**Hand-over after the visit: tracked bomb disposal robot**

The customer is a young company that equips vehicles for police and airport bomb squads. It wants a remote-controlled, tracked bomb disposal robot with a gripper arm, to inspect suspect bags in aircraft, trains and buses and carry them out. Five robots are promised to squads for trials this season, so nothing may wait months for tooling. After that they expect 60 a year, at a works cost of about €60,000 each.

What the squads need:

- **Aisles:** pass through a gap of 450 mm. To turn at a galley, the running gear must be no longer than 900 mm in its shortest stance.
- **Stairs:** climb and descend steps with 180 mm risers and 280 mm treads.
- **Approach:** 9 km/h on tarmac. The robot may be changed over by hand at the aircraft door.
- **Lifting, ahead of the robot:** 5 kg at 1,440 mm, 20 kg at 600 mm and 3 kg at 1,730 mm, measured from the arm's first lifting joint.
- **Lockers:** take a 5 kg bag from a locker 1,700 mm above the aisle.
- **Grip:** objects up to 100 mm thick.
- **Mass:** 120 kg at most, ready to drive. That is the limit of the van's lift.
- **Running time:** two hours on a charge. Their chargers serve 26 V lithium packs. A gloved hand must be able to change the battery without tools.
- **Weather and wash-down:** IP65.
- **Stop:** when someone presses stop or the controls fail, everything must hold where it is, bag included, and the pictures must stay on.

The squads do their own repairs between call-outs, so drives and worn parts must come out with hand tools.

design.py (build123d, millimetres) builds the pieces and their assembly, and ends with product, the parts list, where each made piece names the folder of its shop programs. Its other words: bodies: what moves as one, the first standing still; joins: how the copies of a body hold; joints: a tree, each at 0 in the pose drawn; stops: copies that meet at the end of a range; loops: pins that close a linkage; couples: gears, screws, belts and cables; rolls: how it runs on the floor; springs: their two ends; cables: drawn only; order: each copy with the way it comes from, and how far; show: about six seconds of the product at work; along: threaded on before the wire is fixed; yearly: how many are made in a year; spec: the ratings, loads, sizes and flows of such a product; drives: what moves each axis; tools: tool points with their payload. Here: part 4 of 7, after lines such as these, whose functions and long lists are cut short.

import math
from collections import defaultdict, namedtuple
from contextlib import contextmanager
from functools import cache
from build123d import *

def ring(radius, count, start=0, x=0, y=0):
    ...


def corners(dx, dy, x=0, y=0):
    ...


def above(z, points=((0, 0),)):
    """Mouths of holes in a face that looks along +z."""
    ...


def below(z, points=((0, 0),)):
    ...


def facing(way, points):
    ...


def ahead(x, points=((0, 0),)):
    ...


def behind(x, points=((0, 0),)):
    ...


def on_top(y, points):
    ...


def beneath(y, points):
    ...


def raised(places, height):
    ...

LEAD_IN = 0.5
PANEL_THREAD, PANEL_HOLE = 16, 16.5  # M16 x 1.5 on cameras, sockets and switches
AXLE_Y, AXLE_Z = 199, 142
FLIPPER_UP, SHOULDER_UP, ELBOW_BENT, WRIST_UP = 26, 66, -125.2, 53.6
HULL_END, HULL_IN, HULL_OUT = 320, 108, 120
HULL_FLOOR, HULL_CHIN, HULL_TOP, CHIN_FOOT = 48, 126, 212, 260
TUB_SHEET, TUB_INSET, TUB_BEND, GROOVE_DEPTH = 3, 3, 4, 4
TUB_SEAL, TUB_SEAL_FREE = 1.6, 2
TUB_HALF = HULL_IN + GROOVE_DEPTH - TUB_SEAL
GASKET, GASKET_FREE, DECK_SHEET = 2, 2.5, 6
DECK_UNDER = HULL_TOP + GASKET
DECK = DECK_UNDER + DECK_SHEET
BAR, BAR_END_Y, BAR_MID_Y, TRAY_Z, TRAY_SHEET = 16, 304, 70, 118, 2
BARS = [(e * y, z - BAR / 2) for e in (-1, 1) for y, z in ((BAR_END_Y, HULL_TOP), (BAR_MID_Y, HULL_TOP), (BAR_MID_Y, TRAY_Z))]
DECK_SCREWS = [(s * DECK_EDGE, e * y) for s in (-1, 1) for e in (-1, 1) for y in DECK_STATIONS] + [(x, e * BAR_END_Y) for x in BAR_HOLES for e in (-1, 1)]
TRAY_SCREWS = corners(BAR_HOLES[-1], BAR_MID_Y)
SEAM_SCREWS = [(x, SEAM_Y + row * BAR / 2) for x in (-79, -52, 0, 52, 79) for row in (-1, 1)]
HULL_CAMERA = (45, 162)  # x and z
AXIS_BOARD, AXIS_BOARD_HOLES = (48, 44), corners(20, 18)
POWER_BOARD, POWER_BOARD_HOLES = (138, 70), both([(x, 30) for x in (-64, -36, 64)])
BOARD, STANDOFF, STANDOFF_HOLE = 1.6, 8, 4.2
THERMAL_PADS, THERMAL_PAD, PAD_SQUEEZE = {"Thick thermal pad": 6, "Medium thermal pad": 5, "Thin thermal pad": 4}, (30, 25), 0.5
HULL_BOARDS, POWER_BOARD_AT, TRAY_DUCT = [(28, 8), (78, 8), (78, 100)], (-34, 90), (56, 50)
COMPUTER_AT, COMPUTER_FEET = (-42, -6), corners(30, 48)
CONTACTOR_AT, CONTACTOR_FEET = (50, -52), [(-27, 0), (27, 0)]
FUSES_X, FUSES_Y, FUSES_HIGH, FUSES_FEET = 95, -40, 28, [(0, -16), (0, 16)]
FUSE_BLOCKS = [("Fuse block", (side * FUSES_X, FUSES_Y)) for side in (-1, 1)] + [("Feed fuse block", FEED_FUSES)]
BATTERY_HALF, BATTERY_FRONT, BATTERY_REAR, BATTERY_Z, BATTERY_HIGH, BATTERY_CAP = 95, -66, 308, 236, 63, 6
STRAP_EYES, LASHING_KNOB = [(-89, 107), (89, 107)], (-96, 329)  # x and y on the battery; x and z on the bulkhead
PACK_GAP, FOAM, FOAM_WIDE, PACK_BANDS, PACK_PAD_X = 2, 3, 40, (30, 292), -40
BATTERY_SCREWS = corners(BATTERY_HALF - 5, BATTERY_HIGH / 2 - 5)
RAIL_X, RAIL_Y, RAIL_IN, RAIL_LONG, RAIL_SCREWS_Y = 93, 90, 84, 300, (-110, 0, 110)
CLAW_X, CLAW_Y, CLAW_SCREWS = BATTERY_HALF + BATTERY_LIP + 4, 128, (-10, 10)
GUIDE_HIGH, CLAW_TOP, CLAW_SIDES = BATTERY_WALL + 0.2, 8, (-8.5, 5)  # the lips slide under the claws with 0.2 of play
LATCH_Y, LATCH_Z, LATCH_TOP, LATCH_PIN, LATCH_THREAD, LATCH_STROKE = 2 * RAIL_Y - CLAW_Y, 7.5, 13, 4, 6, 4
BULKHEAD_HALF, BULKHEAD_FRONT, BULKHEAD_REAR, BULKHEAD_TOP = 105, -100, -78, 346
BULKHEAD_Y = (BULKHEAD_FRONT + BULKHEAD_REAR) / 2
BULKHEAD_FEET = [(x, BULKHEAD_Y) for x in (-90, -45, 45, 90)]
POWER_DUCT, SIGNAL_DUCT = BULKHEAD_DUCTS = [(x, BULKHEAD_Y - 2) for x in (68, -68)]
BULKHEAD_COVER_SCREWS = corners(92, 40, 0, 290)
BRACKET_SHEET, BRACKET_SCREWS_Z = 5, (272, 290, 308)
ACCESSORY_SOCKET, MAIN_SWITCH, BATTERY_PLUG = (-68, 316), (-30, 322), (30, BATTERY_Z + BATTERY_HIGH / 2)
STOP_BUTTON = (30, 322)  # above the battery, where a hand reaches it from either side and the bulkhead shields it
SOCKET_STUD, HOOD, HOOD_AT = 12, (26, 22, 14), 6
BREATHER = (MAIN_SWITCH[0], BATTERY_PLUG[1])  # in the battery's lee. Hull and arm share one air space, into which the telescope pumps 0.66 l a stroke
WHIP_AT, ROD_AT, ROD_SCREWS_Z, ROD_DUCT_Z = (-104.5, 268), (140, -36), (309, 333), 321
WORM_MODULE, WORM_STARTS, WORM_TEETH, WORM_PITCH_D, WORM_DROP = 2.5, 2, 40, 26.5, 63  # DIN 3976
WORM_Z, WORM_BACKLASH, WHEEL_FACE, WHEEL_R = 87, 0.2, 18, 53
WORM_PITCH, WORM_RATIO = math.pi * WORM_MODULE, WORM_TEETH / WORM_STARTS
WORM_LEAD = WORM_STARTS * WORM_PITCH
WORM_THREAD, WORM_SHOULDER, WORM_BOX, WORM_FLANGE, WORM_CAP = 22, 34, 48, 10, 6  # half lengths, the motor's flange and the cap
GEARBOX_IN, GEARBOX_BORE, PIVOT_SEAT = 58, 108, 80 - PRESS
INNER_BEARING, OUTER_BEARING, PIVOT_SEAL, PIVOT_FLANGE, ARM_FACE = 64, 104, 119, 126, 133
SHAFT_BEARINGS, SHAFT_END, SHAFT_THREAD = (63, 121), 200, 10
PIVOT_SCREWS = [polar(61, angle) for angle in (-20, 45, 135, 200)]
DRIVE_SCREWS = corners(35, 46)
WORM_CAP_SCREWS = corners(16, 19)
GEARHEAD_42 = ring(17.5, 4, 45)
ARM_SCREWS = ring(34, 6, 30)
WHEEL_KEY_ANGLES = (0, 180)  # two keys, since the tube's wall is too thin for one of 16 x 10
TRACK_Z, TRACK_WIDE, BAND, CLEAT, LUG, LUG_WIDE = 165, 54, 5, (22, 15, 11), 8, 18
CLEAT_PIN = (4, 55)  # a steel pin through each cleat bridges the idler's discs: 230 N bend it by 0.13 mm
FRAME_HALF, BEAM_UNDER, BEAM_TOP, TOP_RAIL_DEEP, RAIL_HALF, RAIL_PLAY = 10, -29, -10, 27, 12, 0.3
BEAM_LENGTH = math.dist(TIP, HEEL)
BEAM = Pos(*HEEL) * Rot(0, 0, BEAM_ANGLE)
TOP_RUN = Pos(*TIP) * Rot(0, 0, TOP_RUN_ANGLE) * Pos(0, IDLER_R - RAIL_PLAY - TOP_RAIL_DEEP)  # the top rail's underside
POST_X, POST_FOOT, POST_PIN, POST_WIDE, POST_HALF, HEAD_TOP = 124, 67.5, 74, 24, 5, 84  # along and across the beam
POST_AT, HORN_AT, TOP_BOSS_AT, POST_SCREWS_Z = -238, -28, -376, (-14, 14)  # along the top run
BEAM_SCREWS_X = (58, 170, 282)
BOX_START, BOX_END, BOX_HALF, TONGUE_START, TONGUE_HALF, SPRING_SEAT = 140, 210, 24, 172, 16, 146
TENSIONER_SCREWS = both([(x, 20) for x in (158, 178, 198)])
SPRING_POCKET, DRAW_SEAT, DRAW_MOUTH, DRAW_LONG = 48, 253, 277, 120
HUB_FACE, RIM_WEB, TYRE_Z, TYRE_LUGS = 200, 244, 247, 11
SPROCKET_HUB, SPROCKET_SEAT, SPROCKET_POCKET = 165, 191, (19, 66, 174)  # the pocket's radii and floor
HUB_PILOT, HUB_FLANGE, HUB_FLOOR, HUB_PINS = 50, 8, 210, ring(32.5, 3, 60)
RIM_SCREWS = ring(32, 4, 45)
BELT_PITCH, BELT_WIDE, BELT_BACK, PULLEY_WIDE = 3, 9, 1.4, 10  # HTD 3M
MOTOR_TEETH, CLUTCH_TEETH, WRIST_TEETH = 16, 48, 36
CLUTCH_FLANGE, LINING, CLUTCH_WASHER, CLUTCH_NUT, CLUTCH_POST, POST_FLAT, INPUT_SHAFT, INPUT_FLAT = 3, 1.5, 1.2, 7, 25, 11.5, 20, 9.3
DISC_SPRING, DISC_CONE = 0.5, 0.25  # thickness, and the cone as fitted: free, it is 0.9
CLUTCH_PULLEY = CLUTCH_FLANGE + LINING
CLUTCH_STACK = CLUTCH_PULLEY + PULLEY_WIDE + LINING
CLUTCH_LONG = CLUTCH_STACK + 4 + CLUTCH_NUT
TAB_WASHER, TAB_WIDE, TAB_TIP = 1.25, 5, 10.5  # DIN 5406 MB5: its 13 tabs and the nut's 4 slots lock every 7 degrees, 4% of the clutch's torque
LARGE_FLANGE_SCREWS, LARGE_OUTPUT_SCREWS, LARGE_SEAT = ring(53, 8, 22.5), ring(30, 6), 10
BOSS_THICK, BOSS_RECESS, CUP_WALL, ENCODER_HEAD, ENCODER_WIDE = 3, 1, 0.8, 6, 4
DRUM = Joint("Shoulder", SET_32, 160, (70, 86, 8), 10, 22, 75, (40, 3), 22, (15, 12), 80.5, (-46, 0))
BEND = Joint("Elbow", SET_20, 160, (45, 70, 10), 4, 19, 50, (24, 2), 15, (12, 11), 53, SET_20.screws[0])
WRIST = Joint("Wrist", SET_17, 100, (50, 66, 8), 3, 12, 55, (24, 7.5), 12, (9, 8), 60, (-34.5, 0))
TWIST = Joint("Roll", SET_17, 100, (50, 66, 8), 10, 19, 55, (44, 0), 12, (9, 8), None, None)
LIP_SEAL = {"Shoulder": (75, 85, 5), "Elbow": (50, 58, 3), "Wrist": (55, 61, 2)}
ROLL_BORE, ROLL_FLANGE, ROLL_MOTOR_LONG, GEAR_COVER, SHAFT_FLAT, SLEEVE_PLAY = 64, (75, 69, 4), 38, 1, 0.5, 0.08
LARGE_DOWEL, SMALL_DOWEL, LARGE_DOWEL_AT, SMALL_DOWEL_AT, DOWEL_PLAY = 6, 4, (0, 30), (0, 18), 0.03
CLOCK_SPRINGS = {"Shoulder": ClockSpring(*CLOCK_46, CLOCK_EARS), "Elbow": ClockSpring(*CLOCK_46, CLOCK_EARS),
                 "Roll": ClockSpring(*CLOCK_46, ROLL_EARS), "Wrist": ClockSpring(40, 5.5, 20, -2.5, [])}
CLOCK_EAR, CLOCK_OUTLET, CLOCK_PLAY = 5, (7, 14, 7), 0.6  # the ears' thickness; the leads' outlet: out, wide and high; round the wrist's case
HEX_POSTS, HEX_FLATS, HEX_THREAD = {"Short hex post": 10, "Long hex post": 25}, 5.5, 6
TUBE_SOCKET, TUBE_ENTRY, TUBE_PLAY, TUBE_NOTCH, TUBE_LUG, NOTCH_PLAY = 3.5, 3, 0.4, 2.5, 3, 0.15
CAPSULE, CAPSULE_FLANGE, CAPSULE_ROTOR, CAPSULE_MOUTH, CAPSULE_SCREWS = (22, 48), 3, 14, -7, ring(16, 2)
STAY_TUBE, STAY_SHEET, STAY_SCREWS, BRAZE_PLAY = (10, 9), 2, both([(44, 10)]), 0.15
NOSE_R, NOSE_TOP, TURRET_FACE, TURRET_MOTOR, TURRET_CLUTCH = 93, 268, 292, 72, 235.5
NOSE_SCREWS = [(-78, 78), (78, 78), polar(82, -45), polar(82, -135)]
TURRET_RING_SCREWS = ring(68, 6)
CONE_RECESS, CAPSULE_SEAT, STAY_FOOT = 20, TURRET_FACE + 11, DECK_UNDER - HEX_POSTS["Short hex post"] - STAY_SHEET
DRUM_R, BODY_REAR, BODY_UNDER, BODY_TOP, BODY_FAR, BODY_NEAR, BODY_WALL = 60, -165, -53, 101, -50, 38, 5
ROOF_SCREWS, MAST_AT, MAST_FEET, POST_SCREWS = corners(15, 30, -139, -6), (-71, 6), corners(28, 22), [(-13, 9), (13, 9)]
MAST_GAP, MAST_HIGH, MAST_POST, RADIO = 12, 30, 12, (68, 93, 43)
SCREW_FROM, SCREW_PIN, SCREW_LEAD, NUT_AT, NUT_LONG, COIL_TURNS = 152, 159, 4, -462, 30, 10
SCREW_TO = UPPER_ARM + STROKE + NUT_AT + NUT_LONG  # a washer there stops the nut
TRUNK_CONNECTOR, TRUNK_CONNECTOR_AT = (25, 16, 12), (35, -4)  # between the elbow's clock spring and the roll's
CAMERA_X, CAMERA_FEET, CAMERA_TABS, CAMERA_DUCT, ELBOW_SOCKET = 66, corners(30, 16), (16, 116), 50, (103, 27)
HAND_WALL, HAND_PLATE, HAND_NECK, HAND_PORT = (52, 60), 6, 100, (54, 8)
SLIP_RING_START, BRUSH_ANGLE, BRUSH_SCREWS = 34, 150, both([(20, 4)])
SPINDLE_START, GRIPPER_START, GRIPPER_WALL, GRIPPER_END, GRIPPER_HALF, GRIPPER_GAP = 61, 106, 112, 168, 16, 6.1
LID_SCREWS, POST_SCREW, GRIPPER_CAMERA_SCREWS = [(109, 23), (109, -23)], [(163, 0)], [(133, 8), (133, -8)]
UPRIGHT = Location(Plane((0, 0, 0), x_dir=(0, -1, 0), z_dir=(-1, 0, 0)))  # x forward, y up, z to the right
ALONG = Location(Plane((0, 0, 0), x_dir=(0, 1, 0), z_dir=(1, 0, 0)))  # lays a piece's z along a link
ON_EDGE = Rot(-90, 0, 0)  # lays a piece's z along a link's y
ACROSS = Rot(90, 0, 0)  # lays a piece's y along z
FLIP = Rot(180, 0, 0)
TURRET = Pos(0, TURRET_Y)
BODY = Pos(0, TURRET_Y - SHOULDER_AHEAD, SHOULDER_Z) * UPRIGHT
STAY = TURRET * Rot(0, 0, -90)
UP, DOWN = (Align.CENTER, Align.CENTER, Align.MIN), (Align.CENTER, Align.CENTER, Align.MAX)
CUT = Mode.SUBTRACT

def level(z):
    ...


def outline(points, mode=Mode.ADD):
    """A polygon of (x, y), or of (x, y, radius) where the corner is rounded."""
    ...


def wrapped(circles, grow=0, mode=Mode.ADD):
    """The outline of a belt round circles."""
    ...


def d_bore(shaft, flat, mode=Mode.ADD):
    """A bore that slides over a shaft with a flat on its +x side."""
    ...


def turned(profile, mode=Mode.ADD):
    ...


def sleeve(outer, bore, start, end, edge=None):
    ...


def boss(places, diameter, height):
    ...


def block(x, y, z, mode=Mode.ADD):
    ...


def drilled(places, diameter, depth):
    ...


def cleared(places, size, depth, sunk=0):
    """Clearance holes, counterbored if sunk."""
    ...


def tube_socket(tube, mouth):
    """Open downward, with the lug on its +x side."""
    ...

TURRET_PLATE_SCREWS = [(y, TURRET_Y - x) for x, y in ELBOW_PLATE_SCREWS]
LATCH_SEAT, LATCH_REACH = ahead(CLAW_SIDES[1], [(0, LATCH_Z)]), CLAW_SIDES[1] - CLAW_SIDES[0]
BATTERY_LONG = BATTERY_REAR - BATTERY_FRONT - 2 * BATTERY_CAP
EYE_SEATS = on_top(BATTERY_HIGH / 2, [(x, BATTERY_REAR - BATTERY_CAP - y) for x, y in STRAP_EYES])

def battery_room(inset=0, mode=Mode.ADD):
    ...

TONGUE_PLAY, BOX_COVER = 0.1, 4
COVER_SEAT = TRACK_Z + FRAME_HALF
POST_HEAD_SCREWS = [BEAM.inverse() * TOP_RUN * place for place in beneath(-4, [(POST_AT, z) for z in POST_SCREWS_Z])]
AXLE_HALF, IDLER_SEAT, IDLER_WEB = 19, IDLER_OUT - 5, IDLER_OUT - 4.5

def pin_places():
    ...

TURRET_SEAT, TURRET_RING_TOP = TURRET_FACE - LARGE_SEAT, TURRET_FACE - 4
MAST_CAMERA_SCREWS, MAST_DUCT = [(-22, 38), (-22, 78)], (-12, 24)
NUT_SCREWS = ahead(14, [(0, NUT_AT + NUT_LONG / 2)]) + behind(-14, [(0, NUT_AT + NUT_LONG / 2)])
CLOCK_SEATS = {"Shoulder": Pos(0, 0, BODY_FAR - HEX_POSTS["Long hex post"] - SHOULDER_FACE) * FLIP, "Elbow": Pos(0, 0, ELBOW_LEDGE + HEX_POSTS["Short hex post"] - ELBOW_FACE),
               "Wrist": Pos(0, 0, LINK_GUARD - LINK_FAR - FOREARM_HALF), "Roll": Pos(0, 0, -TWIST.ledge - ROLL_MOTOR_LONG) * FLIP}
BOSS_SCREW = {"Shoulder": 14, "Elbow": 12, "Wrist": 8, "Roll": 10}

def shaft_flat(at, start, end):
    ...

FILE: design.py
@cache
def make_drive_gearmotor():
    with BuildPart() as case:
        turned([(0, 4), (36, 4, 1), (36, 16), (48, 16, 2), (48, GEARBOX_IN), (36.98, GEARBOX_IN), (36.98, GEARBOX_IN + 1.5), (31, GEARBOX_IN + 1.5), (31, GEARBOX_IN - 1),
                (17.05, GEARBOX_IN - 1), (17.05, GEARBOX_IN - 18), (0, GEARBOX_IN - 18)])
        with BuildSketch(level(GEARBOX_IN)):
            RectangleRounded(84, 106, 7)
            Circle(40, mode=CUT)
        extrude(amount=-5)
        cleared(above(GEARBOX_IN, DRIVE_SCREWS), 5, 5)
    return case.part


@cache
def make_drive_socket():
    with BuildPart() as output:
        sleeve(34, 0, GEARBOX_IN - 18, GEARBOX_IN)
        with BuildSketch(level(GEARBOX_IN)):
            Circle(10.02)
            Rectangle(22, 16.04, mode=Mode.INTERSECT)
        extrude(amount=-14, mode=CUT)
    return output.part


# The turret's strain-wave unit has its output face at z = 0. The stay tube passes through a tube of its output, inside its input shaft.
THROUGH_TUBE = (15, 12)
TURRET_INPUT = TURRET_FACE - TURRET_CLUTCH + CLUTCH_LONG


@cache
def make_large_reducer():
    with BuildPart() as case:
        turned([(40.05, -2), (60, -2, LEAD_IN), (60, -LARGE_SEAT), (47.98, -LARGE_SEAT), (47.98, -50, 1), (10.05, -50), (10.05, -12), (40.05, -12)])
        cleared(above(-2, LARGE_FLANGE_SCREWS), 5, 8, sunk=5)
    return case.part


@cache
def make_large_output(long):
    tube, bore = (d / 2 for d in THROUGH_TUBE)
    with BuildPart() as output:
        turned([(bore, 3), (19.98, 3, LEAD_IN), (19.98, 0), (40, 0), (40, -12), (tube, -12), (tube, -long), (bore, -long)])
        drilled(above(0, LARGE_OUTPUT_SCREWS), 6, 11)
        drilled(above(0, [LARGE_DOWEL_AT]), LARGE_DOWEL + DOWEL_PLAY, 8)
    return output.part


@cache
def make_input_shaft(inside, end, flat):
    """Its free end has a flat of that length."""
    with BuildPart() as shaft:
        sleeve(INPUT_SHAFT, THROUGH_TUBE[0] + 0.1, *sorted((inside, end)))
        block((INPUT_FLAT, INPUT_SHAFT), (-5, 5), sorted((end, end - math.copysign(flat, end))), CUT)
    return shaft.part


ARM_JOINTS = {joint.name: joint for joint in (DRUM, BEND, WRIST, TWIST)}


@cache
def make_circular_spline(name):  # without its teeth
    joint = ARM_JOINTS[name]
    gear = joint.gear
    with BuildPart() as spline:
        sleeve(gear.across - 0.02, gear.cup + 0.1, -joint.ledge, -joint.spline, 0.3)
        cleared(above(-joint.spline, gear.screws), gear.thread, gear.wide)
        if joint is DRUM:  # a pin hole, which the encoder's lead takes
            drilled(above(-joint.spline, [joint.head]), 4, gear.wide)
    return spline.part


@cache
def make_flexspline(name):
    joint = ARM_JOINTS[name]
    gear, floor = joint.gear, -joint.seat - BOSS_THICK
    with BuildPart() as cup:
        turned([(gear.bore / 2, -joint.seat), (gear.boss / 2, -joint.seat), (gear.boss / 2, floor + CUP_WALL), (gear.cup / 2, floor + CUP_WALL, 0.3), (gear.cup / 2, 0.5 - joint.ledge),
                (gear.cup / 2 - CUP_WALL, 0.5 - joint.ledge), (gear.cup / 2 - CUP_WALL, floor), (gear.bore / 2, floor)])
        cleared(above(-joint.seat, gear.boss_screws), gear.boss_thread, BOSS_THICK)
    return cup.part


@cache
def make_wave_generator(name):  # drawn round
    joint = ARM_JOINTS[name]
    with BuildPart() as cam:
        with BuildSketch(level(0.5 - joint.ledge)):
            Circle(joint.gear.cup / 2 - CUP_WALL - 0.05)
            d_bore(joint.shaft, joint.shaft / 2 - SHAFT_FLAT, CUT)
        extrude(amount=joint.gear.wide + 2.5)
    return cam.part


@cache
def make_encoder_ring(name):
    joint = ARM_JOINTS[name]
    with BuildPart() as poles:
        sleeve(joint.ring, joint.land + 0.04, -joint.rear - 0.5 - ENCODER_WIDE, -joint.rear - 0.5)
    return poles.part


@cache
def make_roll_motor():
    with BuildPart() as motor:
        sleeve(TWIST.gear.across, TWIST.shaft + 0.1, -TWIST.ledge - ROLL_MOTOR_LONG, -TWIST.ledge, LEAD_IN)
        cleared(above(-TWIST.ledge, TWIST.gear.screws), 3, ROLL_MOTOR_LONG)
    return motor.part


@cache
def make_roll_motor_shaft():
    with BuildPart() as shaft:
        sleeve(TWIST.shaft, TWIST.tube[0] + 0.3, -TWIST.ledge - ROLL_MOTOR_LONG, 3 - TWIST.spline)
        shaft_flat(TWIST.shaft / 2 - SHAFT_FLAT, 0.5 - TWIST.ledge, 3 - TWIST.spline)
    return shaft.part


def pulley_radius(teeth):
    return teeth * BELT_PITCH / (2 * math.pi) - 0.38


@cache
def make_pulley(teeth, shaft, flat):
    with BuildPart() as pulley:
        with BuildSketch():
            Circle(pulley_radius(teeth))
            with PolarLocations(pulley_radius(teeth) - 0.3, teeth, 180 / teeth):
                Circle(0.9, mode=CUT)
        extrude(amount=PULLEY_WIDE)
        if teeth == MOTOR_TEETH:  # flanges keep the belt on
            boss(above(0) + below(PULLEY_WIDE), 19, 0.35)
        with BuildSketch():
            d_bore(shaft, flat)
        extrude(amount=PULLEY_WIDE, mode=CUT)
    return pulley.part


@cache
def make_belt(teeth, distance):
    """The large pulley is at the origin, the motor's on +x."""
    pulleys = [(0, 0, pulley_radius(teeth)), (distance, 0, pulley_radius(MOTOR_TEETH))]
    with BuildPart() as belt:
        with BuildSketch(level((PULLEY_WIDE - BELT_WIDE) / 2)):
            wrapped(pulleys, BELT_BACK)
            wrapped(pulleys, mode=CUT)
        extrude(amount=BELT_WIDE)
    return belt.part


@cache
def make_disc_spring():  # as fitted
    under = [(12.75, DISC_CONE), (13.5, DISC_CONE), (20, 0), (20.75, 0)]
    with BuildPart() as spring:
        turned(under + [(r, z + DISC_SPRING) for r, z in under[::-1]])
    return spring.part


@cache
def make_tab_washer():  # DIN 5406 MB5, with one tab bent up into a slot of the nut
    with BuildPart() as washer:
        with BuildSketch():
            Circle(16)
            with Locations(*[Rot(0, 0, 180 + 360 * k / 13) * Pos(18, 0) for k in range(1, 13)]):
                Rectangle(5.8, TAB_WIDE)
            Circle(CLUTCH_POST / 2 + 0.05, mode=CUT)
        extrude(amount=TAB_WASHER)
        block((TAB_TIP, 14), (-TAB_WIDE / 2, TAB_WIDE / 2), (0, TAB_WASHER))
        block((-17.1, -15), (-TAB_WIDE / 2, TAB_WIDE / 2), (0, TAB_WASHER))
        block((-17.1 - TAB_WASHER, -17.1), (-TAB_WIDE / 2, TAB_WIDE / 2), (0, TAB_WASHER + 3))
    return washer.part


@cache
def make_clutch_nut():  # DIN 981 KM5
    with BuildPart() as nut:
        sleeve(38, CLUTCH_POST, 0, CLUTCH_NUT)
        with PolarLocations(19, 4):
            Box(4, 5, CLUTCH_NUT, align=UP, mode=CUT)
    return nut.part


@cache
def make_lead_screw():  # Tr 16 x 4
    with BuildPart() as screw:
        sleeve(16, 0, SCREW_FROM, SCREW_TO, 1)
        with BuildSketch(level(SCREW_FROM)):
            d_bore(8, 3)
        extrude(amount=14, mode=CUT)
        drilled(on_top(8, [(0, SCREW_PIN)]), 3 + DOWEL_PLAY, 16)
        drilled(above(SCREW_TO), 6, 13)
    return screw.part


NUT_SEATS = raised(NUT_SCREWS, -2)


@cache
def make_lead_nut():
    with BuildPart() as nut:
        sleeve(23.9, 16.1, NUT_AT, NUT_AT + NUT_LONG)
        drilled(NUT_SEATS, 3, 3.8)
    return nut.part


@cache
def make_slip_ring():
    """The brush block, beside the rings."""
    with BuildPart() as brushes:
        block((15.05, 24), (-7, 7), (SLIP_RING_START, HAND_WALL[0]))
        drilled(above(HAND_WALL[0], BRUSH_SCREWS), 2.5, 6)
    return brushes.part


@cache
def make_slip_ring_rotor():
    """The rings, round the jaw motor's tail; they come out with the gripper."""
    with BuildPart() as rotor:
        turned([(11.5, SLIP_RING_START), (15, SLIP_RING_START, 1), (15, SPINDLE_START), (12.47, SPINDLE_START), (12.47, SPINDLE_START + 6), (11.5, SPINDLE_START + 6)])
    return rotor.part


@cache
def make_turret_slip_ring():
    across, long = CAPSULE
    with BuildPart() as case:
        with BuildSketch():  # the telescope's air passes the flange's flats
            Circle(CONE_RECESS - 0.1)
            Rectangle(2 * CONE_RECESS, across, mode=Mode.INTERSECT)
        extrude(amount=-CAPSULE_FLANGE)
        turned([(0, 0), (across / 2 - 0.1, 0), (across / 2 - 0.1, long, 1), (0, long)])
        drilled(below(-CAPSULE_FLANGE), CAPSULE_ROTOR + 0.1, long)
        cleared(above(0, CAPSULE_SCREWS), 3, CAPSULE_FLANGE)
    return case.part


@cache
def make_turret_slip_ring_rotor():
    with BuildPart() as rotor:
        sleeve(CAPSULE_ROTOR, 0, CAPSULE_MOUTH, CAPSULE[1] - CAPSULE_FLANGE)
        tube_socket(STAY_TUBE, CAPSULE_MOUTH)
    return rotor.part


@cache
def make_clock_spring(name):
    """The case, mounted on z = 0, with the outlet on its +x side."""
    unit, (out, wide, high) = CLOCK_SPRINGS[name], CLOCK_OUTLET
    under = max(unit.mouth, 0)
    top = under + unit.high
    with BuildPart() as case:
        sleeve(unit.across, 0, under, top)
        block((0, unit.across / 2 + out), (-wide / 2, wide / 2), (max(under, top - high), top))
        for ear in unit.ears:
            with BuildSketch(level(under)):
                wrapped([(0, 0, 8), (*ear, 3.5)])
            extrude(amount=CLOCK_EAR - under)
            boss(above(0, [ear]), 6, under)
            cleared(above(CLOCK_EAR, [ear]), 3, CLOCK_EAR)
        drilled(below(under), unit.hub + 0.1, unit.high - 0.8)
    return case.part


@cache
def make_clock_spring_hub(name):
    unit, tube = CLOCK_SPRINGS[name], ARM_JOINTS[name].tube
    under = max(unit.mouth, 0)
    with BuildPart() as hub:
        sleeve(unit.hub, 0, under, under + unit.high - 0.8)
        sleeve(tube[0] + 4, 0, unit.mouth, unit.mouth + TUBE_SOCKET)
        tube_socket(tube, unit.mouth)
    return hub.part


@cache
def make_hex_post(name):
    long = HEX_POSTS[name]
    with BuildPart() as post:
        with BuildSketch():
            RegularPolygon(HEX_FLATS / 2, 6, major_radius=False)
        extrude(amount=long)
        turned([(0, -HEX_THREAD), (1.5, -HEX_THREAD, 0.3), (1.5, 0), (0, 0)])
        drilled(above(long), 3, HEX_THREAD)
    return post.part


@cache
def make_trunk_connector():
    """Plug and socket as mated, in their clip."""
    with BuildPart() as connector:
        Box(*TRUNK_CONNECTOR, align=UP)
    return connector.part


@cache
def make_tyre():  # 4.00-4, chevron tread
    with BuildPart() as lug:
        for z, angle, foot, top in ((-9, 0, 118, AXLE_Z), (9, 6.5, 116, AXLE_Z), (30, 14, 110, 139), (47, 18, 106, 134)):
            with BuildSketch(level(z).rotated((0, 0, angle))):
                outline([(foot, -13), (top, -6), (top, 6), (foot, 13)])
        loft(ruled=True)
    with BuildPart() as tyre:
        with BuildSketch(Plane.XZ):
            half = [(50, 29), (56.5, 29), (60, 36, 6), (84, 45, 50), (117, 43, 20), (129, 18, 36)]
            outline([(r, -z, *round_) for r, z, *round_ in half] + half[::-1])
        revolve(axis=Axis.Z)
        with PolarLocations(0, TYRE_LUGS, -6):
            add(lug.part)
        with PolarLocations(0, TYRE_LUGS, 180 / TYRE_LUGS - 6):
            add(lug.part.mirror(Plane.XY))
    return tyre.part


@cache
def make_rim():
    web = RIM_WEB - TYRE_Z
    with BuildPart() as rim:
        turned([(22, web), (44, web), (47, -32), (56, -32, 1), (56, -29), (50, -29), (50, 29), (56, 29), (56, 32, 1), (47, 32), (44, web + 4), (22, web + 4)])
        cleared(above(web + 4, RIM_SCREWS), 5, 4)
    return rim.part


@cache
def make_die_spring():  # ISO 10243, as fitted
    with BuildPart() as spring:
        sleeve(16, 8, 0, TONGUE_START + SPRING_POCKET - SPRING_SEAT)
    return spring.part


CLIP_Z = -FRAME_HALF - 1.1


@cache
def make_knob_pin():
    with BuildPart() as pin:
        turned([(0, -18), (4, -18, 1), (4, FRAME_HALF), (7, FRAME_HALF), (7, FRAME_HALF + 4), (13, FRAME_HALF + 7, 1), (13, FRAME_HALF + 13, 2.5), (4, FRAME_HALF + 14), (0, FRAME_HALF + 13)])
        drilled(on_top(4, [(0, CLIP_Z)]), 2.1, 8)
    return pin.part


@cache
def make_r_clip():  # DIN 11024
    with BuildPart() as clip:
        with BuildLine(level(CLIP_Z)) as wire:
            FilletPolyline((0, 18), (0, -32), (-15, -32), (-15, -17), (-3, -9), (-6.2, 0), (-3, 8), (-7, 15), radius=3)
        with BuildSketch(Plane((0, 18, CLIP_Z), z_dir=(0, -1, 0))):
            Circle(1)
        sweep(path=wire.line)
    return clip.part


@cache
def make_panel_part(across, high, stud=14, thread=PANEL_THREAD):
    """A round camera, switch, socket or cap on a threaded stud that points to -z."""
    with BuildPart() as part:
        turned([(0, -stud), (thread / 2, -stud), (thread / 2, 0), (across / 2, 0), (across / 2, high, 1), (across / 4, high), (across / 4, high - 0.8), (0, high - 0.8)])
    return part.part


@cache
def make_port_cap():
    with BuildPart() as cap:
        turned([(0, -5), (5, -5), (5, 0), (20, 0), (20, 6), (22, 6), (22, 10, 1), (0, 10)])
        block((19, 26), (-6, 6), (0, 4))  # the catch
    return cap.part


@cache
def make_strap_eye():
    with BuildPart() as eye:
        with BuildSketch(Plane.XZ):
            outline([(-9, 0), (9, 0), (9, 5, 2), (-9, 5, 2)])
            with Locations((0, 2.5)):
                SlotOverall(13, 2, mode=CUT)
        extrude(amount=3, both=True)
        sleeve(4, 0, -6, 0)
    return eye.part


@cache
def make_lashing_knob():
    with BuildPart() as knob:
        turned([(0, -10), (3, -10), (3, 0), (8, 0), (8, 32), (10, 32, LEAD_IN), (10, 40, 3), (0, 40)])
        drilled(ahead(8, [(0, 12)]), 8, 16)
    return knob.part


@cache
def make_battery_latch():
    """An index plunger's body; the spring is inside."""
    with BuildPart() as plunger:
        sleeve(LATCH_THREAD, LATCH_PIN + 0.04, -LATCH_REACH, 0)
        with BuildSketch():
            RegularPolygon(4, 6, major_radius=False)
            Circle(LATCH_PIN / 2 + 0.02, mode=CUT)
        extrude(amount=4.5)
    return plunger.part


@cache
def make_battery_latch_pin():
    tip, r = -LATCH_REACH - LATCH_STROKE, LATCH_PIN / 2
    with BuildPart() as pin:
        turned([(0, tip), (r, tip, 0.3), (r, 4.5), (4, 4.5), (4, 10), (6, 12), (6, 16, 1), (0, 16)])
    return pin.part


@cache
def make_stop_button():
    with BuildPart() as button:
        turned([(0, -16), (8, -16), (8, 0), (11, 0), (11, 10), (16, 12), (16, 20, 3), (0, 20)])
    return button.part


@cache
def make_socket_hood():
    """The battery socket's right-angle back, with its crimp terminals inside."""
    with BuildPart() as hood:
        with BuildSketch():
            RectangleRounded(*HOOD[:2], 4)
        extrude(amount=-HOOD[2])
        drilled(above(0), PANEL_THREAD, SOCKET_STUD - HOOD_AT + 1)
    return hood.part


@cache
def make_accessory_socket():
    with BuildPart() as socket:
        with BuildSketch():
            RectangleRounded(26, 30, 3)
        extrude(amount=14)
        with BuildSketch(level(14)):
            RectangleRounded(18, 22, 2)
        extrude(amount=-5, mode=CUT)
        for side in (-1, 1):  # pins of the locking lever
            boss(facing((1, 0, 0), [(-15, side * 15, 9)]), 5, 30)
        sleeve(PANEL_THREAD, 0, -12, 0)
    return socket.part


@cache
def make_whip_antenna():
    top = 597 - DECK
    with BuildPart() as whip:
        turned([(0, -10), (3, -10), (3, 0), (5, 0), (5, 12), (4, 14), (4, 110), (2, 125), (2, top - 16), (3.5, top - 14), (3.5, top, 1.5), (0, top)])
    return whip.part


@cache
def make_rod_antenna():
    with BuildPart() as rod:
        turned([(0, -12), (5, -12), (5, 0), (7.5, 0), (7.5, 739 - BULKHEAD_TOP), (0, 739 - BULKHEAD_TOP)])
        fillet(rod.edges().filter_by(GeomType.CIRCLE).sort_by(Axis.Z)[-1], 7)
    return rod.part


@cache
def make_battery_pack():
    with BuildPart() as pack:
        with BuildSketch(level(PACK_GAP)):
            battery_room(PACK_GAP)
        extrude(amount=BATTERY_LONG - 2 * PACK_GAP)
        drilled(above(BATTERY_LONG, [(BATTERY_PLUG[0], 0)]), 30, 24)
    return pack.part


@cache
def make_pack_band():
    with BuildPart() as band:
        with BuildSketch():
            battery_room(PACK_GAP - FOAM)
            battery_room(PACK_GAP, CUT)
        extrude(amount=FOAM_WIDE)
    return band.part


@cache
def make_pack_pad():
    with BuildPart() as pad:
        Box(2 * FOAM_WIDE, FOAM_WIDE, FOAM, align=UP)
    return pad.part


@cache
def make_thermal_pad(name):
    with BuildPart() as pad:
        Box(*THERMAL_PAD, THERMAL_PADS[name] + PAD_SQUEEZE, align=UP)
    return pad.part


@cache
def make_computer():
    with BuildPart() as computer:
        with BuildSketch():
            RectangleRounded(72, 108, 4)
        extrude(amount=34)
        with Locations((0, 0, 34)), GridLocations(8, 1, 7, 1):
            Box(4, 108, 5, align=DOWN, mode=CUT)
        drilled(below(0, COMPUTER_FEET), 4, 9)
    return computer.part


@cache
def make_contactor():
    with BuildPart() as contactor:
        with BuildSketch():
            SlotCenterToCenter(54, 14)
        extrude(amount=8)
        sleeve(40, 0, 0, 48, 1)
        boss(above(48, corners(10, 9)), 8, 8)
        drilled(below(0, CONTACTOR_FEET), 4, 8)
    return contactor.part


@cache
def make_fuse_block():
    with BuildPart() as fuses:
        with BuildSketch():
            RectangleRounded(18, 44, 2)
        extrude(amount=FUSES_HIGH)
        with Locations((0, 0, FUSES_HIGH)), GridLocations(1, 16, 1, 2):
            Box(11, 4, 3, align=UP)
        drilled(below(0, FUSES_FEET), 3, 7)
    return fuses.part


@cache
def make_radio():
    with BuildPart() as radio:
        Box(26, 60, 20, align=UP)
    return radio.part


CAMERA_LONG, CAMERA_HIGH = 86, 48


@cache
def make_elbow_camera():
    with BuildPart() as camera:
        with BuildSketch(Plane.YZ):
            outline([(-24, 0, 2), (24, 0, 2), (24, CAMERA_HIGH, 10), (-24, CAMERA_HIGH, 10)])
            with Locations((-24, 6), (24, 6)):
                Rectangle(2, 1.5, mode=CUT)
        extrude(amount=CAMERA_LONG / 2, both=True)
        drilled(ahead(CAMERA_LONG / 2, [(0, 27)]), 40, 4)
        boss(ahead(CAMERA_LONG / 2 - 4, ring(17.5, 18, 0, 0, 27)), 3.6, 4)  # ring of lamps
        drilled(below(0, CAMERA_FEET), 4, 8)
    return camera.part


@cache
def make_lens(across, long):
    with BuildPart() as lens:
        turned([(0, 0), (across / 2, 0), (across / 2, long, LEAD_IN), (across / 2 - 2, long), (across / 2 - 3, long - 2), (0, long - 1)])
    return lens.part


@cache
def make_gripper_camera():
    with BuildPart() as camera:
        with BuildSketch(Plane.YZ):
            with Locations((0, -18)):
                RectangleRounded(40, 36, 3)
        extrude(amount=10, both=True)
        drilled(above(0, [(0, y) for _, y in GRIPPER_CAMERA_SCREWS]), 3, 7)
        drilled(ahead(10, corners(16, 14, 0, -18)), 3, 2)
    return camera.part


@cache
def make_mast_camera():
    with BuildPart() as camera:
        with BuildSketch():
            with Locations((-12, 64)):
                RectangleRounded(56, 86, 8)
        extrude(amount=-44)
        boss(ahead(16, [(80, -22)]), 30, 6)
        drilled(above(0, MAST_CAMERA_SCREWS), 3, 7)
    return camera.part


@cache
def make_clip_mount():
    with BuildPart() as mount:
        with BuildSketch():
            RectangleRounded(48, 33, 12)
        extrude(amount=3)
        block((-17, 17), (-1.5, 1.5), (3, 5))
        for side in (-1, 1):
            block((-12, 12), sorted((side * 12, side * 15)), (3, 9))
            block((-12, 12), sorted((side * 8, side * 15)), (7, 9))
    return mount.part


# ================================================================ where each copy goes, in the order of assembly
PLACES, BODIES = defaultdict(list), defaultdict(list)
STEPS, JOINS, JOINTS, COUPLES, DRIVES = [[]], [], [], [], []
WASHER = 0.8  # ISO 7089 M4
SCREWS = {"Cap": "ISO4762", "Button": "ISO7380", "Flat": "ISO10642"}
X, Y, Z = Vector(1, 0, 0), Vector(0, 1, 0), Vector(0, 0, 1)
HERE = Location()


def point(frame, x=0, y=0, z=0):
    return [round(v, 4) for v in (frame * Pos(x, y, z)).position]


def towards(frame, way):
    return [round(v, 6) for v in (frame * Pos(way)).position - frame.position]


def lay(name, body, place):
    PLACES[name].append(place)
    BODIES[body].append(f"{name}-{len(PLACES[name])}")
    return BODIES[body][-1]


def step(copies, frame, way, travel, **more):
    STEPS[-1].append({"put": copies, **({"from": towards(frame, way), "travel": travel} if STEPS[-1] else {}), **more})


def fit(name, body, place, way=Z, travel=60, **more):
    """Puts one copy in its place. It comes from way, in its own coordinates."""
    step([copy := lay(name, body, place)], place, way, travel, **more)
    return copy


def fit_all(name, body, frame, places, travel=30):
    step(copies := [lay(name, body, frame * place) for place in places], frame * places[0], Z, travel)
    return copies


def fit_unit(parts, place, way=Z, travel=60):
    """Puts the parts (name, body) of one bought unit in together."""
    step(copies := [lay(name, body, place) for name, body in parts], place, way, travel)
    return copies


def slip_on(name, body, place, insert=None):
    """A tape, an endless belt, or a track with the cord that it is moulded over."""
    whole = band = lay(name, body, place)
    if insert:
        join("overmould", band, cord := lay(insert, body, place))
        STEPS[-1].append({"group": band, "steps": [{"put": [cord]}, {"put": [band], "in_place": "poured"}]})  # pressed from a charge
        whole = f"@{band}"
    STEPS[-1].append({"put": [whole], "in_place": "wound"})  # it is slipped on from the side
    return band


def screw(kind, size, length, body, frame, places, lift=0, travel=None):
    return fit_all(f"{kind} screw M{size}x{length}", body, frame, raised(places, lift), travel or length + 12)


def screw_singly(kind, size, length, body, frame, places):
    for place in places:
        screw(kind, size, length, body, frame, [place])


def join(how, first, *others):
    JOINS.extend([first, other, how] for other in others)


@contextmanager
def group(name, frame, way=Z, travel=100):
    """What is put inside is built aside, and goes in as one."""
    STEPS.append([])
    yield
    steps = STEPS.pop()
    STEPS[-1].append({"group": name, "steps": steps})
    started = any("put" in earlier for earlier in STEPS[-1])
    STEPS[-1].append({"put": [f"@{name}"], **({"from": towards(frame, way), "travel": travel} if started else {})})


def hinge(name, on, frame, way=Z, span=None, moves=None, kind="hinge"):
    JOINTS.append({"name": name, "type": kind, "on": on, "moves": moves or name, "at": point(frame), "axis": towards(frame, way), **({"range": [round(v, 3) for v in span]} if span else {})})


def drive(joint, by, rated, peak, speed, brake=True, **more):
    DRIVES.append({"joint": joint, "by": by, "rated": rated, "peak": peak, "speed": speed, "brake": brake, **more})


def bearing(name, inner, outer, place, way=Z, travel=30):
    return fit_unit([(f"{name} inner ring", inner), (f"{name} outer ring", outer)], place, way, travel)


def gearmotor(name, body, turns, place, travel=60, spin=0):
    copies = [lay(name, body, place), lay(f"{name} shaft", turns, place * Rot(0, 0, spin))]
    step(copies, place, -Z, travel)
    return copies

def standoffs(body, sheet, frame, holes):
    """Pressed in; frame lies in the sheet's far face."""
    step(copies := [lay("Standoff", body, frame * place) for place in above(0, holes)], frame, -Z, 15)
    join("press", sheet, *copies)


def board(name, body, sheet, frame, holes=AXIS_BOARD_HOLES, pad=None):
    """Without a sheet, its standoffs are in place."""
    if sheet:
        standoffs(body, sheet, frame, holes)
    if pad:
        join("glue", sheet, fit(pad, body, frame * Pos(0, 0, STANDOFF - THERMAL_PADS[pad] - PAD_SQUEEZE / 2)))  # it sticks by its own back
    fit(name, body, frame * Pos(0, 0, STANDOFF))
    screw("Button", 3, 6, body, frame, above(STANDOFF + BOARD, holes))


def slot_screws(body, frame, places, length=12):
    """Screws on washers, tightened once the belt is taut."""
    fit_all("Slot washer", body, frame, places)
    screw("Button", 4, length, body, frame, places, WASHER, travel=60)


def belted_pulley(joint, on, place, run):
    """A motor's pulley with the belt hung on it; the two go over the large pulley, which has no flange. run lies on that one, with x toward the motor."""
    return fit("Motor pulley", f"{joint} motor", place), slip_on(f"{joint.capitalize()} belt", on, run)


def clutch(body, shaft, frame, springs=1):
    """The slip clutch on a reducer's input. Each disc spring squeezes the pulley between two linings with 110 N, for 120 N m at the joint."""
    join("glue", shaft, fit("Clutch hub", body, frame, travel=40))  # the flat drives, and retaining compound keeps it on
    fit("Clutch lining", body, frame * Pos(0, 0, CLUTCH_FLANGE), travel=30)
    pulley = fit("Clutch pulley", body, frame * Pos(0, 0, CLUTCH_PULLEY), travel=30)  # it slips on overload, but is listed in the hub's body
    fit("Clutch lining", body, frame * Pos(0, 0, CLUTCH_PULLEY + PULLEY_WIDE), travel=20)
    fit("Clutch washer", body, frame * Pos(0, 0, CLUTCH_STACK), travel=20)
    seat = frame * Pos(0, 0, CLUTCH_STACK + CLUTCH_WASHER)
    for k in range(springs):
        fit("Disc spring", body, seat * Pos(0, 0, k * DISC_SPRING), travel=20)
    fit("Tab washer", body, lock := seat * Pos(0, 0, springs * DISC_SPRING + DISC_CONE), travel=20)
    fit("Clutch nut", body, lock * Pos(0, 0, TAB_WASHER), travel=20)
    return pulley


def belt_stage(joint, on, large, small, belt, motor, gear, ratio, axis):
    """Belt and strain-wave gear of an arm joint. gear: its input, and the part that this moves."""
    hinge(f"{joint} input", on, *axis)
    hinge(f"{joint} motor", on, Location(PLACES[small.rpartition("-")[0]][-1].position, axis[0].orientation), axis[1])
    join("glue", motor[1], small)
    COUPLES.append({"follows": f"{joint} input", "drive": joint, "ratio": ratio, "between": gear, "unit": True})
    COUPLES.append({"follows": f"{joint} motor", "drive": f"{joint} input", "between": [small, large], "belt": belt})


def dowel(size, body, output, face):
    """The pin that clocks a link on a reducer's output flange; it is set in retaining compound, which spares the reducer's bearing a press."""
    at, deep = {"Large": (LARGE_DOWEL_AT, 8), "Small": (SMALL_DOWEL_AT, 6)}[size]
    join("glue", output, fit(f"{size} dowel", body, face * Pos(*at, -deep), travel=20))


def shim(size, body, place, way=Z):
    fit("Shim {}x{}".format(*size), body, place, way, 30)


def output_bearing(joint, case, output, frame, way=Z):
    """The crossed roller bearing, and the land that clamps it."""
    bearing(f"{joint.name} bearing", output, case, frame * Pos(0, 0, -joint.rear), way, 60)
    shim(joint.inner_shim, output, frame * Pos(0, 0, -joint.front))
    fit(f"{joint.name} land", output, frame, travel=30)


def flexspline(joint, body, frame):
    cup = fit(f"{joint.name} flexspline", body, frame, -Z)
    screw("Cap", joint.gear.boss_thread, BOSS_SCREW[joint.name], body, frame, below(-joint.seat - BOSS_THICK, joint.gear.boss_screws), travel=60)
    return cup


def wave_generator(joint, body, shaft, frame):
    join("glue", shaft, cam := fit(f"{joint.name} wave generator", body, frame, -Z, 80))  # the flat drives, and retaining compound keeps it on
    return cam


def encoder_ring(joint, body, flange, frame):
    join("glue", flange, fit(f"{joint.name} encoder ring", body, frame, -Z, 30))


def retainer(joint, body, frame, top):
    """With its lip seal, whose back lies at top."""
    with group(f"{joint.name.lower()} retainer", frame, Z, 60):
        join("press", fit(f"{joint.name} retainer", body, frame), fit(f"{joint.name} lip seal", body, frame * Pos(0, 0, top - LIP_SEAL[joint.name][2]), travel=15))


def clock_spring(joint, body, frame, tube_body, tube_frame):
    """Both frames lie in the joint's output face. The hub goes on the tube's end at the middle of its travel, with the joint at the middle of its range."""
    name, seat = f"{joint.name} clock spring", CLOCK_SEATS[joint.name]
    step([lay(name, body, frame * seat), lay(f"{name} hub", tube_body, tube_frame * seat)], frame * seat, Z, 60)
    return frame * seat


def reducer_parts(joint, case, output):
    name = f"{joint.capitalize()} reducer"
    return [(name, case), (f"{name} output", output), (f"{name} input", f"{joint} input")]


SIDES, ENDS = {-1: "right", 1: "left"}, {-1: "front", 1: "rear"}
TYRES, SPRINGS = [], []


def side_frame(side, y=0, z=0):
    return Location(Plane((0, y, z), x_dir=(0, side, 0), z_dir=(side, 0, 0)))


def corner_frames(side, end):
    """A corner's name, its axle, its flipper, and +1 if the axle's x points away from the hull's middle."""
    axle, hand = side_frame(side, end * AXLE_Y, AXLE_Z), side * end
    return f"{ENDS[end]} {SIDES[side]}", axle, axle * Rot(0, 0, 90 - hand * (90 - FLIPPER_UP)), hand


def corner_drive(side, end):
    name, axle, flipper, hand = corner_frames(side, end)
    swings, wheel, turns = f"{name} flipper", f"{name} wheel", f"{name} worm"
    shaft = axle * Pos(0, -WORM_DROP, WORM_Z) * Rot(0, -90 * hand, 0)
    spin = 90 + hand * WORM_RATIO * ((90 - hand * (90 - FLIPPER_UP) - 270) % (360 / WORM_TEETH))
    with group(f"{name} gearbox", axle, -Z, 80):
        housing = fit("Worm housing", "hull", axle)
        join("press", housing, bearing("Pivot bearing", swings, "hull", axle * Pos(0, 0, INNER_BEARING), travel=60)[1])
        worm_wheel = fit("Worm wheel", swings, flipper)
        worm = fit("Worm", turns, shaft * Rot(0, 0, spin), travel=100, lead=WORM_LEAD, at=point(shaft))
        for way in (shaft, shaft * FLIP):  # face to face; the shim under the cap that sets their preload is left out
            bearing("Worm bearing", turns, "hull", way * Pos(0, 0, WORM_SHOULDER))
        fit("Worm cap", "hull", cap := shaft * FLIP * Pos(0, 0, WORM_BOX))
        screw("Cap", 3, 12, "hull", cap, above(WORM_CAP, WORM_CAP_SCREWS))
        with group(f"{name} worm motor", shaft, Z, 40):
            fit("Worm motor flange", "hull", flange := shaft * Pos(0, 0, WORM_BOX))
            motor = gearmotor("Worm gearmotor", "hull", turns, flange * Pos(0, 0, WORM_FLANGE) * FLIP, spin=-spin)
            screw("Cap", 4, 12, "hull", flange, below(4, GEARHEAD_42))
        join("glue", worm, motor[1])  # the cross pin drives; the bond takes out its play
        screw("Cap", 3, 10, "hull", flange, above(WORM_FLANGE - 6, WORM_CAP_SCREWS))
    with group(f"{name} pivot", axle):
        flange = fit("Pivot flange", "hull", axle)
        join("press", flange, fit("Pivot seal", "hull", axle * Pos(0, 0, PIVOT_SEAL)))
        join("press", flange, bearing("Pivot bearing", swings, "hull", axle * Pos(0, 0, OUTER_BEARING), -Z)[1])
        tube = fit("Pivot tube", swings, flipper, travel=90)
        for angle in WHEEL_KEY_ANGLES:
            join("press", tube, fit("Worm wheel key", swings, flipper * Rot(0, 0, angle) * Pos(23.5, 0), X, 20))
    screw("Cap", 6, 30, "hull", axle, above(PIVOT_FLANGE, PIVOT_SCREWS))
    join("clamp", tube, fit("Circlip", swings, flipper * Pos(0, 0, INNER_BEARING - 2), -Z, 20))
    track_motor = fit_unit([("Drive gearmotor", "hull"), ("Drive gearmotor socket", wheel)], axle, -Z)
    screw("Cap", 5, 12, "hull", axle, below(GEARBOX_IN - 5, DRIVE_SCREWS))
    with group(f"{name} drive shaft", axle, Z, 120):
        fit("Drive shaft", wheel, axle)
        bearing("Shaft bearing", wheel, swings, axle * Pos(0, 0, SHAFT_BEARINGS[0]), -Z, 40)
        bearing("Shaft bearing", wheel, swings, axle * Pos(0, 0, SHAFT_BEARINGS[1]), Z, 120)
    hinge(swings, "hull", axle, hand * Z, (-85 - FLIPPER_UP, 80 - FLIPPER_UP))
    hinge(turns, "hull", shaft)
    hinge(wheel, swings, axle, side * Z)
    COUPLES.append({"follows": turns, "drive": swings, "ratio": WORM_RATIO, "between": [worm, worm_wheel]})
    drive(swings, motor, 150, 270, 24)  # 980:1 at 0.063 N m/A, the worm 70% and the gearhead 90% efficient: 3.9 A, and 7 A at peak
    drive(wheel, track_motor, 25, 50, 1120, **{"with": swings})  # this torque holds to 550 degrees a second; the second winding gives the top speed at half of it


def flipper(side, end):
    name, axle, arm, hand = corner_frames(side, end)
    body, wheel, upright = f"{name} flipper", f"{name} wheel", HERE if hand > 0 else FLIP
    track = arm * Pos(0, 0, TRACK_Z) * upright
    beam = track * BEAM
    join("press", fit("Flipper arm", body, arm, travel=110), fit("Shaft seal", body, arm * Pos(0, 0, ARM_FACE + 5), travel=100))
    screw("Cap", 6, 12, body, arm, above(ARM_FACE + 5.5, ARM_SCREWS))
    fit("Seal sleeve", wheel, axle, travel=110)
    idlers = {}
    with group(f"{name} frame", arm, Z, 110):
        fit("Flipper frame", body, beam)
        spring = fit("Die spring", body, arm * Pos(SPRING_SEAT, 0, TRACK_Z) * ALONG, -Z, 40)
        for idler, x in (("heel idler", 0), ("tip idler", BEAM_LENGTH)):
            turns, hub = f"{name} {idler}", beam * Pos(x, 0)
            near, far = (face * Pos(0, 0, 2) for face in (hub, hub * FLIP))
            with group(f"{turns} axle", hub, Z, 40):  # k5 seats: each bearing is pressed on by its inner ring, with the axle's end on the anvil
                join("press", idler_axle := fit("Idler axle", turns, hub), bearing("Idler bearing", turns, body, near)[0])
            join("press", idler_axle, bearing("Idler bearing", turns, body, far)[0])
            hinge(turns, body, hub, side * hand * Z)
            idlers[turns] = hub
        fit("Bottom rail", body, rail := beam * Pos(0, BEAM_UNDER) * ACROSS)
        screw("Cap", 4, 20, body, rail, above(12, [(x, 0) for x in BEAM_SCREWS_X]), travel=50)
        with group(f"{name} top rail", beam, Y, 40):
            fit("Top rail", body, rail := track * TOP_RUN * ON_EDGE)
            fit("Rail post", body, beam, -Y)
            screw("Cap", 4, 16, body, beam, POST_HEAD_SCREWS)
        screw("Cap", 4, 20, body, rail, above(12, [(HORN_AT, 0)]), travel=40)
        pin = fit("Knob pin", body, knob := beam * Pos(POST_X, POST_PIN) * (HERE if hand > 0 else Rot(0, 180, 0)))
        join("clamp", pin, fit("R-clip", body, knob, -Y, 30))
        for turns, hub in list(idlers.items()):
            for face in (hub, hub * FLIP):
                idlers[turns] = fit("Idler disc", turns, face)
                screw("Button", 5, 12, turns, face, above(IDLER_SEAT))
    # With the cover slack, the frame's tongue slides in the arm, and the spring tensions the track with 330 N. The cover's screws then clamp the
    # tongue, which holds 3 kN of ground and drive; the draw screw is tightened on the clamped frame, and its nut locks it
    SPRINGS.append({"copy": spring, "from": [body, point(arm, SPRING_SEAT, 0, TRACK_Z)], "to": [body, point(arm, TONGUE_START + SPRING_POCKET, 0, TRACK_Z)]})
    fit_all("Draw washer", body, arm, ahead(DRAW_SEAT, [(0, TRACK_Z)]))
    screw("Cap", 6, DRAW_LONG, body, arm, ahead(DRAW_SEAT, [(0, TRACK_Z)]), travel=DRAW_LONG + 25)
    fit("Tensioner cover", body, arm * Pos(0, 0, COVER_SEAT))
    screw("Button", 4, 12, body, arm, above(COVER_SEAT + BOX_COVER, TENSIONER_SCREWS))
    fit_all("Draw nut", body, arm, behind(BOX_START, [(0, TRACK_Z)]), 12)
    shaft = f"Drive shaft-{[(s, e) for s in SIDES for e in ENDS].index((side, end)) + 1}"
    join("press", shaft, fit("Drive key", wheel, axle * Pos(8.5, 0), X, 20))
    sprocket = fit("Sprocket", wheel, axle, travel=90)
    fit("Sprocket tab washer", wheel, axle * Pos(0, 0, SPROCKET_SEAT))
    fit("Sprocket nut", wheel, axle * Pos(0, 0, SPROCKET_SEAT + TAB_WASHER))
    belt = slip_on("Track", body, track, "Track cord")
    step(pins := [lay("Track pin", body, track * place) for place in pin_places()], arm, Z, CLEAT_PIN[1] + 5)  # on the bench beforehand
    join("press", belt, *pins)
    COUPLES.extend({"follows": turns, "drive": wheel, "between": [disc, sprocket], "belt": belt} for turns, disc in idlers.items())
    with group(f"{name} road wheel", axle):
        join("press", fit("Wheel hub", wheel, axle), *fit_all("Large dowel", wheel, axle, below(HUB_FACE + HUB_FLANGE, HUB_PINS)))
        place = axle * Pos(0, 0, TYRE_Z)
        step([tyre := lay("Tyre", wheel, place * (HERE if side < 0 else Rot(0, 180, 0))), lay("Rim", wheel, place)], place, Z, 100)
        screw("Cap", 5, 14, wheel, axle, above(RIM_WEB + 4, RIM_SCREWS), travel=60)
    fit("Hub washer", wheel, axle * Pos(0, 0, HUB_FLOOR), travel=100)
    screw("Cap", 10, 30, wheel, axle, above(HUB_FLOOR + 3), travel=120)
    TYRES.append([wheel, tyre])


def side_wall(side):
    """A side comes off with its four motors once its screws are out."""
    with group(f"{SIDES[side]} side", side_frame(side), Z, 140):
        fit("Side plate", "hull", side_frame(side))
        fit("Tub seal", "hull", side_frame(side) * Pos(0, 0, TUB_HALF - (TUB_SEAL_FREE - TUB_SEAL) / 2), -Z, 20)
        for end in ENDS:
            corner_drive(side, end)


def bar_screws(side, bars):
    screw("Cap", 6, 16, "hull", side_frame(side), above(HULL_OUT - 6, bars))


def cross_bars(top):
    bars = [(y, z) for y, z in BARS if z == top - BAR / 2]
    step([lay("Seam bar" if (y, top) == (-BAR_MID_Y, HULL_TOP) else "Cross bar", "hull", Pos(0, y, z)) for y, z in bars], HERE, X, 240)
    bar_screws(-1, bars)


def panel_part(name, place, sheet):
    fit(name, "hull", place)
    fit("Panel nut", "hull", place * Pos(0, 0, -sheet) * FLIP, travel=40)


def hull():
    side_wall(-1)
    with group("tub", HERE, X, 240):
        fit("Tub", "hull", HERE)
        panel_part("Hull camera", beneath(TUB_INSET - HULL_END, [HULL_CAMERA])[0], TUB_SHEET)
        panel_part("Hull camera", on_top(HULL_END - TUB_INSET, [HULL_CAMERA])[0], TUB_SHEET)
    cross_bars(TRAY_Z)
    with group("electronics", HERE, X, 240):
        tray = fit("Tray", "hull", sheet := Pos(0, 0, TRAY_Z))
        for name, at, feet in (("Computer", COMPUTER_AT, COMPUTER_FEET), ("Contactor", CONTACTOR_AT, CONTACTOR_FEET)):
            fit(name, "hull", sheet * Pos(*at, TRAY_SHEET))
            screw("Button", 4, 8, "hull", sheet * Pos(*at), below(0, feet))
        for name, at in FUSE_BLOCKS:
            fit(name, "hull", fuses := sheet * Pos(*at, TRAY_SHEET))
            screw("Button", 3, 8, "hull", fuses, below(-TRAY_SHEET, FUSES_FEET))
        fit("Tray grommet", "hull", sheet * Pos(*TRAY_DUCT, TRAY_SHEET), travel=20)
        for at in HULL_BOARDS:
            board("Axis board", "hull", tray, sheet * Pos(*at), pad="Thick thermal pad")
        standoffs("hull", tray, sheet * Pos(*POWER_BOARD_AT), POWER_BOARD_HOLES)
    screw("Button", 4, 10, "hull", sheet, above(TRAY_SHEET, TRAY_SCREWS))
    board("Power board", "hull", None, sheet * Pos(*POWER_BOARD_AT), POWER_BOARD_HOLES)
    cross_bars(HULL_TOP)
    side_wall(1)
    bar_screws(1, BARS)
    fit("Deck gasket", "hull", Pos(0, 0, HULL_TOP - (GASKET_FREE - GASKET) / 2))
    with group("front deck", HERE, Z, 120):
        fit("Front deck", "hull", Pos(0, 0, DECK_UNDER))
        for at in BULKHEAD_DUCTS:
            fit("Deck grommet", "hull", below(DECK_UNDER, [at])[0], travel=20)
        turret_drive()
        with group("bulkhead", HERE):
            fit("Bulkhead", "hull", HERE)
            for name, at in (("Main switch", MAIN_SWITCH), ("Stop button", STOP_BUTTON), ("Battery socket", BATTERY_PLUG), ("Breather", BREATHER)):
                fit(name, "hull", on_top(BULKHEAD_REAR, [at])[0])
            fit("Lashing knob", "hull", on_top(BULKHEAD_REAR, [LASHING_KNOB])[0])
            fit("Socket hood", "hull", Pos(BATTERY_PLUG[0], BULKHEAD_REAR - HOOD_AT, BATTERY_PLUG[1]) * ON_EDGE, -Z, 30)
            with group("bulkhead cover", HERE, -Y, 40):
                fit("Bulkhead cover", "hull", cover := Pos(0, BULKHEAD_FRONT) * ACROSS)
                panel_part("Accessory socket", cover * Pos(*ACCESSORY_SOCKET, 2), 2)
            screw("Button", 3, 8, "hull", cover, above(2, BULKHEAD_COVER_SCREWS))
        screw("Cap", 6, 16, "hull", HERE, below(DECK_UNDER, BULKHEAD_FEET))
    fit("Rear deck", "hull", Pos(0, 0, DECK_UNDER))
    screw("Button", 4, 16, "hull", HERE, above(DECK, DECK_SCREWS + SEAM_SCREWS))
    for side in SIDES:
        fit("Battery rail", "hull", rail := Pos(side * RAIL_X, RAIL_Y, DECK) * Rot(0, 0, 90 - 90 * side))
        screw("Cap", 5, 16, "hull", rail, above(BATTERY_Z - DECK - 6, [(0, y) for y in RAIL_SCREWS_Y]))
        fit("Battery claw", "hull", hook := Pos(side * CLAW_X, CLAW_Y, BATTERY_Z) * Rot(0, 0, 90 - 90 * side))
        screw("Cap", 4, 16, "hull", hook, above(CLAW_TOP, [(0, y) for y in CLAW_SCREWS]))
    fit("Latch block", "hull", latch := Pos(CLAW_X, LATCH_Y, BATTERY_Z))
    screw("Cap", 4, 20, "hull", latch, above(LATCH_TOP, [(0, y) for y in CLAW_SCREWS]))
    fit("Whip antenna", "hull", Pos(*WHIP_AT, DECK), travel=100)
    with group("battery", HERE, Y, 400):
        fit("Battery case", "hull", case := Pos(0, BATTERY_REAR - BATTERY_CAP, BATTERY_PLUG[1]) * ACROSS)
        fit_all("Strap eye", "hull", case, [seat * Rot(0, 0, 90) for seat in EYE_SEATS])
        with group("padded pack", case, Z, 380):
            pack = fit("Battery pack", "hull", case)
            join("glue", pack, *[slip_on("Pack band", "hull", case * Pos(0, 0, z)) for z in PACK_BANDS])
            for place in below(PACK_GAP, [(PACK_PAD_X, 0)]) + above(BATTERY_LONG - PACK_GAP, [(PACK_PAD_X, 0)]):
                join("glue", pack, fit("Pack pad", "hull", case * place))
        for name, cap in (("Battery rear cap", case * FLIP), ("Battery front cap", case * Pos(0, 0, BATTERY_LONG))):
            fit(name, "hull", cap)
            screw("Button", 4, 16, "hull", cap, above(BATTERY_CAP, BATTERY_SCREWS))
        fit("Battery plug", "hull", cap * Pos(BATTERY_PLUG[0], 0, BATTERY_CAP))
    fit_unit([("Battery latch", "hull"), ("Battery latch pin", "hull")], latch * LATCH_SEAT[0], travel=30)
    fit("Slotted bracket", "hull", bracket := UPRIGHT * Pos(0, 0, BULKHEAD_HALF))
    screw("Cap", 4, 12, "hull", bracket, above(BRACKET_SHEET, [(-BULKHEAD_Y, z) for z in BRACKET_SCREWS_Z]))
    aerial = fit("Antenna bracket", "hull", HERE, X)
    screw("Cap", 4, 14, "hull", HERE, ahead(BULKHEAD_HALF + 6, [(BULKHEAD_Y, z) for z in ROD_SCREWS_Z]))
    join("press", aerial, fit("Aerial grommet", "hull", ahead(BULKHEAD_HALF + 6, [(BULKHEAD_Y, ROD_DUCT_Z)])[0], travel=12))
    fit("Rod antenna", "hull", Pos(*ROD_AT, BULKHEAD_TOP))


def turret_drive():
    pulleys = TURRET_CLUTCH - CLUTCH_PULLEY - PULLEY_WIDE
    with group("turret drive", HERE):
        fit("Turret housing", "hull", TURRET)
        fit("Turret ring", "hull", TURRET)
        screw("Cap", 6, 25, "hull", TURRET, above(TURRET_RING_TOP - 7, TURRET_RING_SCREWS))
        reducer = fit_unit(reducer_parts("turret", "hull", "turret"), TURRET * Pos(0, 0, TURRET_FACE), travel=100)
        screw("Cap", 5, 12, "hull", TURRET, above(TURRET_SEAT + 3, LARGE_FLANGE_SCREWS))
        dowel("Large", "turret", reducer[1], TURRET * Pos(0, 0, TURRET_FACE))
        large = clutch("turret input", reducer[2], TURRET * Pos(0, 0, TURRET_CLUTCH) * FLIP)
    screw("Cap", 6, 16, "hull", TURRET, below(DECK_UNDER, NOSE_SCREWS))
    with group("turret motor", HERE, -Z, 60):
        fit("Turret motor plate", "hull", TURRET * Pos(0, 0, DECK_UNDER) * Rot(0, 0, -90) * FLIP)
        motor = gearmotor("Arm gearmotor", "hull", "turret motor", seat := TURRET * Pos(0, TURRET_MOTOR, DECK_UNDER - 4))
        screw("Flat", 4, 10, "hull", seat, above(4, GEARHEAD_42))
        small, belt = belted_pulley("turret", "hull", TURRET * Pos(0, TURRET_MOTOR, pulleys), TURRET * Pos(0, 0, pulleys) * Rot(0, 0, 90))
    slot_screws("hull", HERE, below(DECK_UNDER - 4, TURRET_PLATE_SCREWS), 10)
    with group("turret cone", TURRET):
        fit("Turret cone", "turret", TURRET)
        capsule = Pos(0, 0, CAPSULE_SEAT)
        step([lay("Turret slip ring", "turret", TURRET * capsule), lay("Turret slip ring rotor", "hull", STAY * capsule)], TURRET, -Z, 70)
        screw("Button", 3, 8, "turret", TURRET * capsule, below(-CAPSULE_FLANGE, CAPSULE_SCREWS))
    screw("Cap", 6, 22, "turret", TURRET, above(TURRET_FACE + 14, LARGE_OUTPUT_SCREWS), travel=80)
    fit_all("Short hex post", "hull", STAY, below(DECK_UNDER, STAY_SCREWS))
    with group("stay", STAY, -Z, 110):  # over the rotor's leads
        join("solder", fit("Stay plate", "hull", STAY * Pos(0, 0, STAY_FOOT)), fit("Stay tube", "hull", STAY, travel=10))  # silver braze, with the flux washed off
    screw("Button", 3, 6, "hull", STAY, below(STAY_FOOT, STAY_SCREWS))
    hinge("turret", "hull", TURRET * Pos(0, 0, TURRET_FACE), Z, (-205, 205))
    belt_stage("turret", "hull", large, small, belt, motor, [reducer[2], reducer[1]], -160, (TURRET * Pos(0, 0, pulleys), Z))
    drive("turret", motor, 100, 120, 16.5)


ROOF = BODY * Pos(0, BODY_TOP) * ON_EDGE
MAST = ROOF * Pos(*MAST_AT, 4 + MAST_GAP)
RADIO_BOX = MAST * Pos(0, 0, MAST_HIGH + MAST_POST) * ACROSS
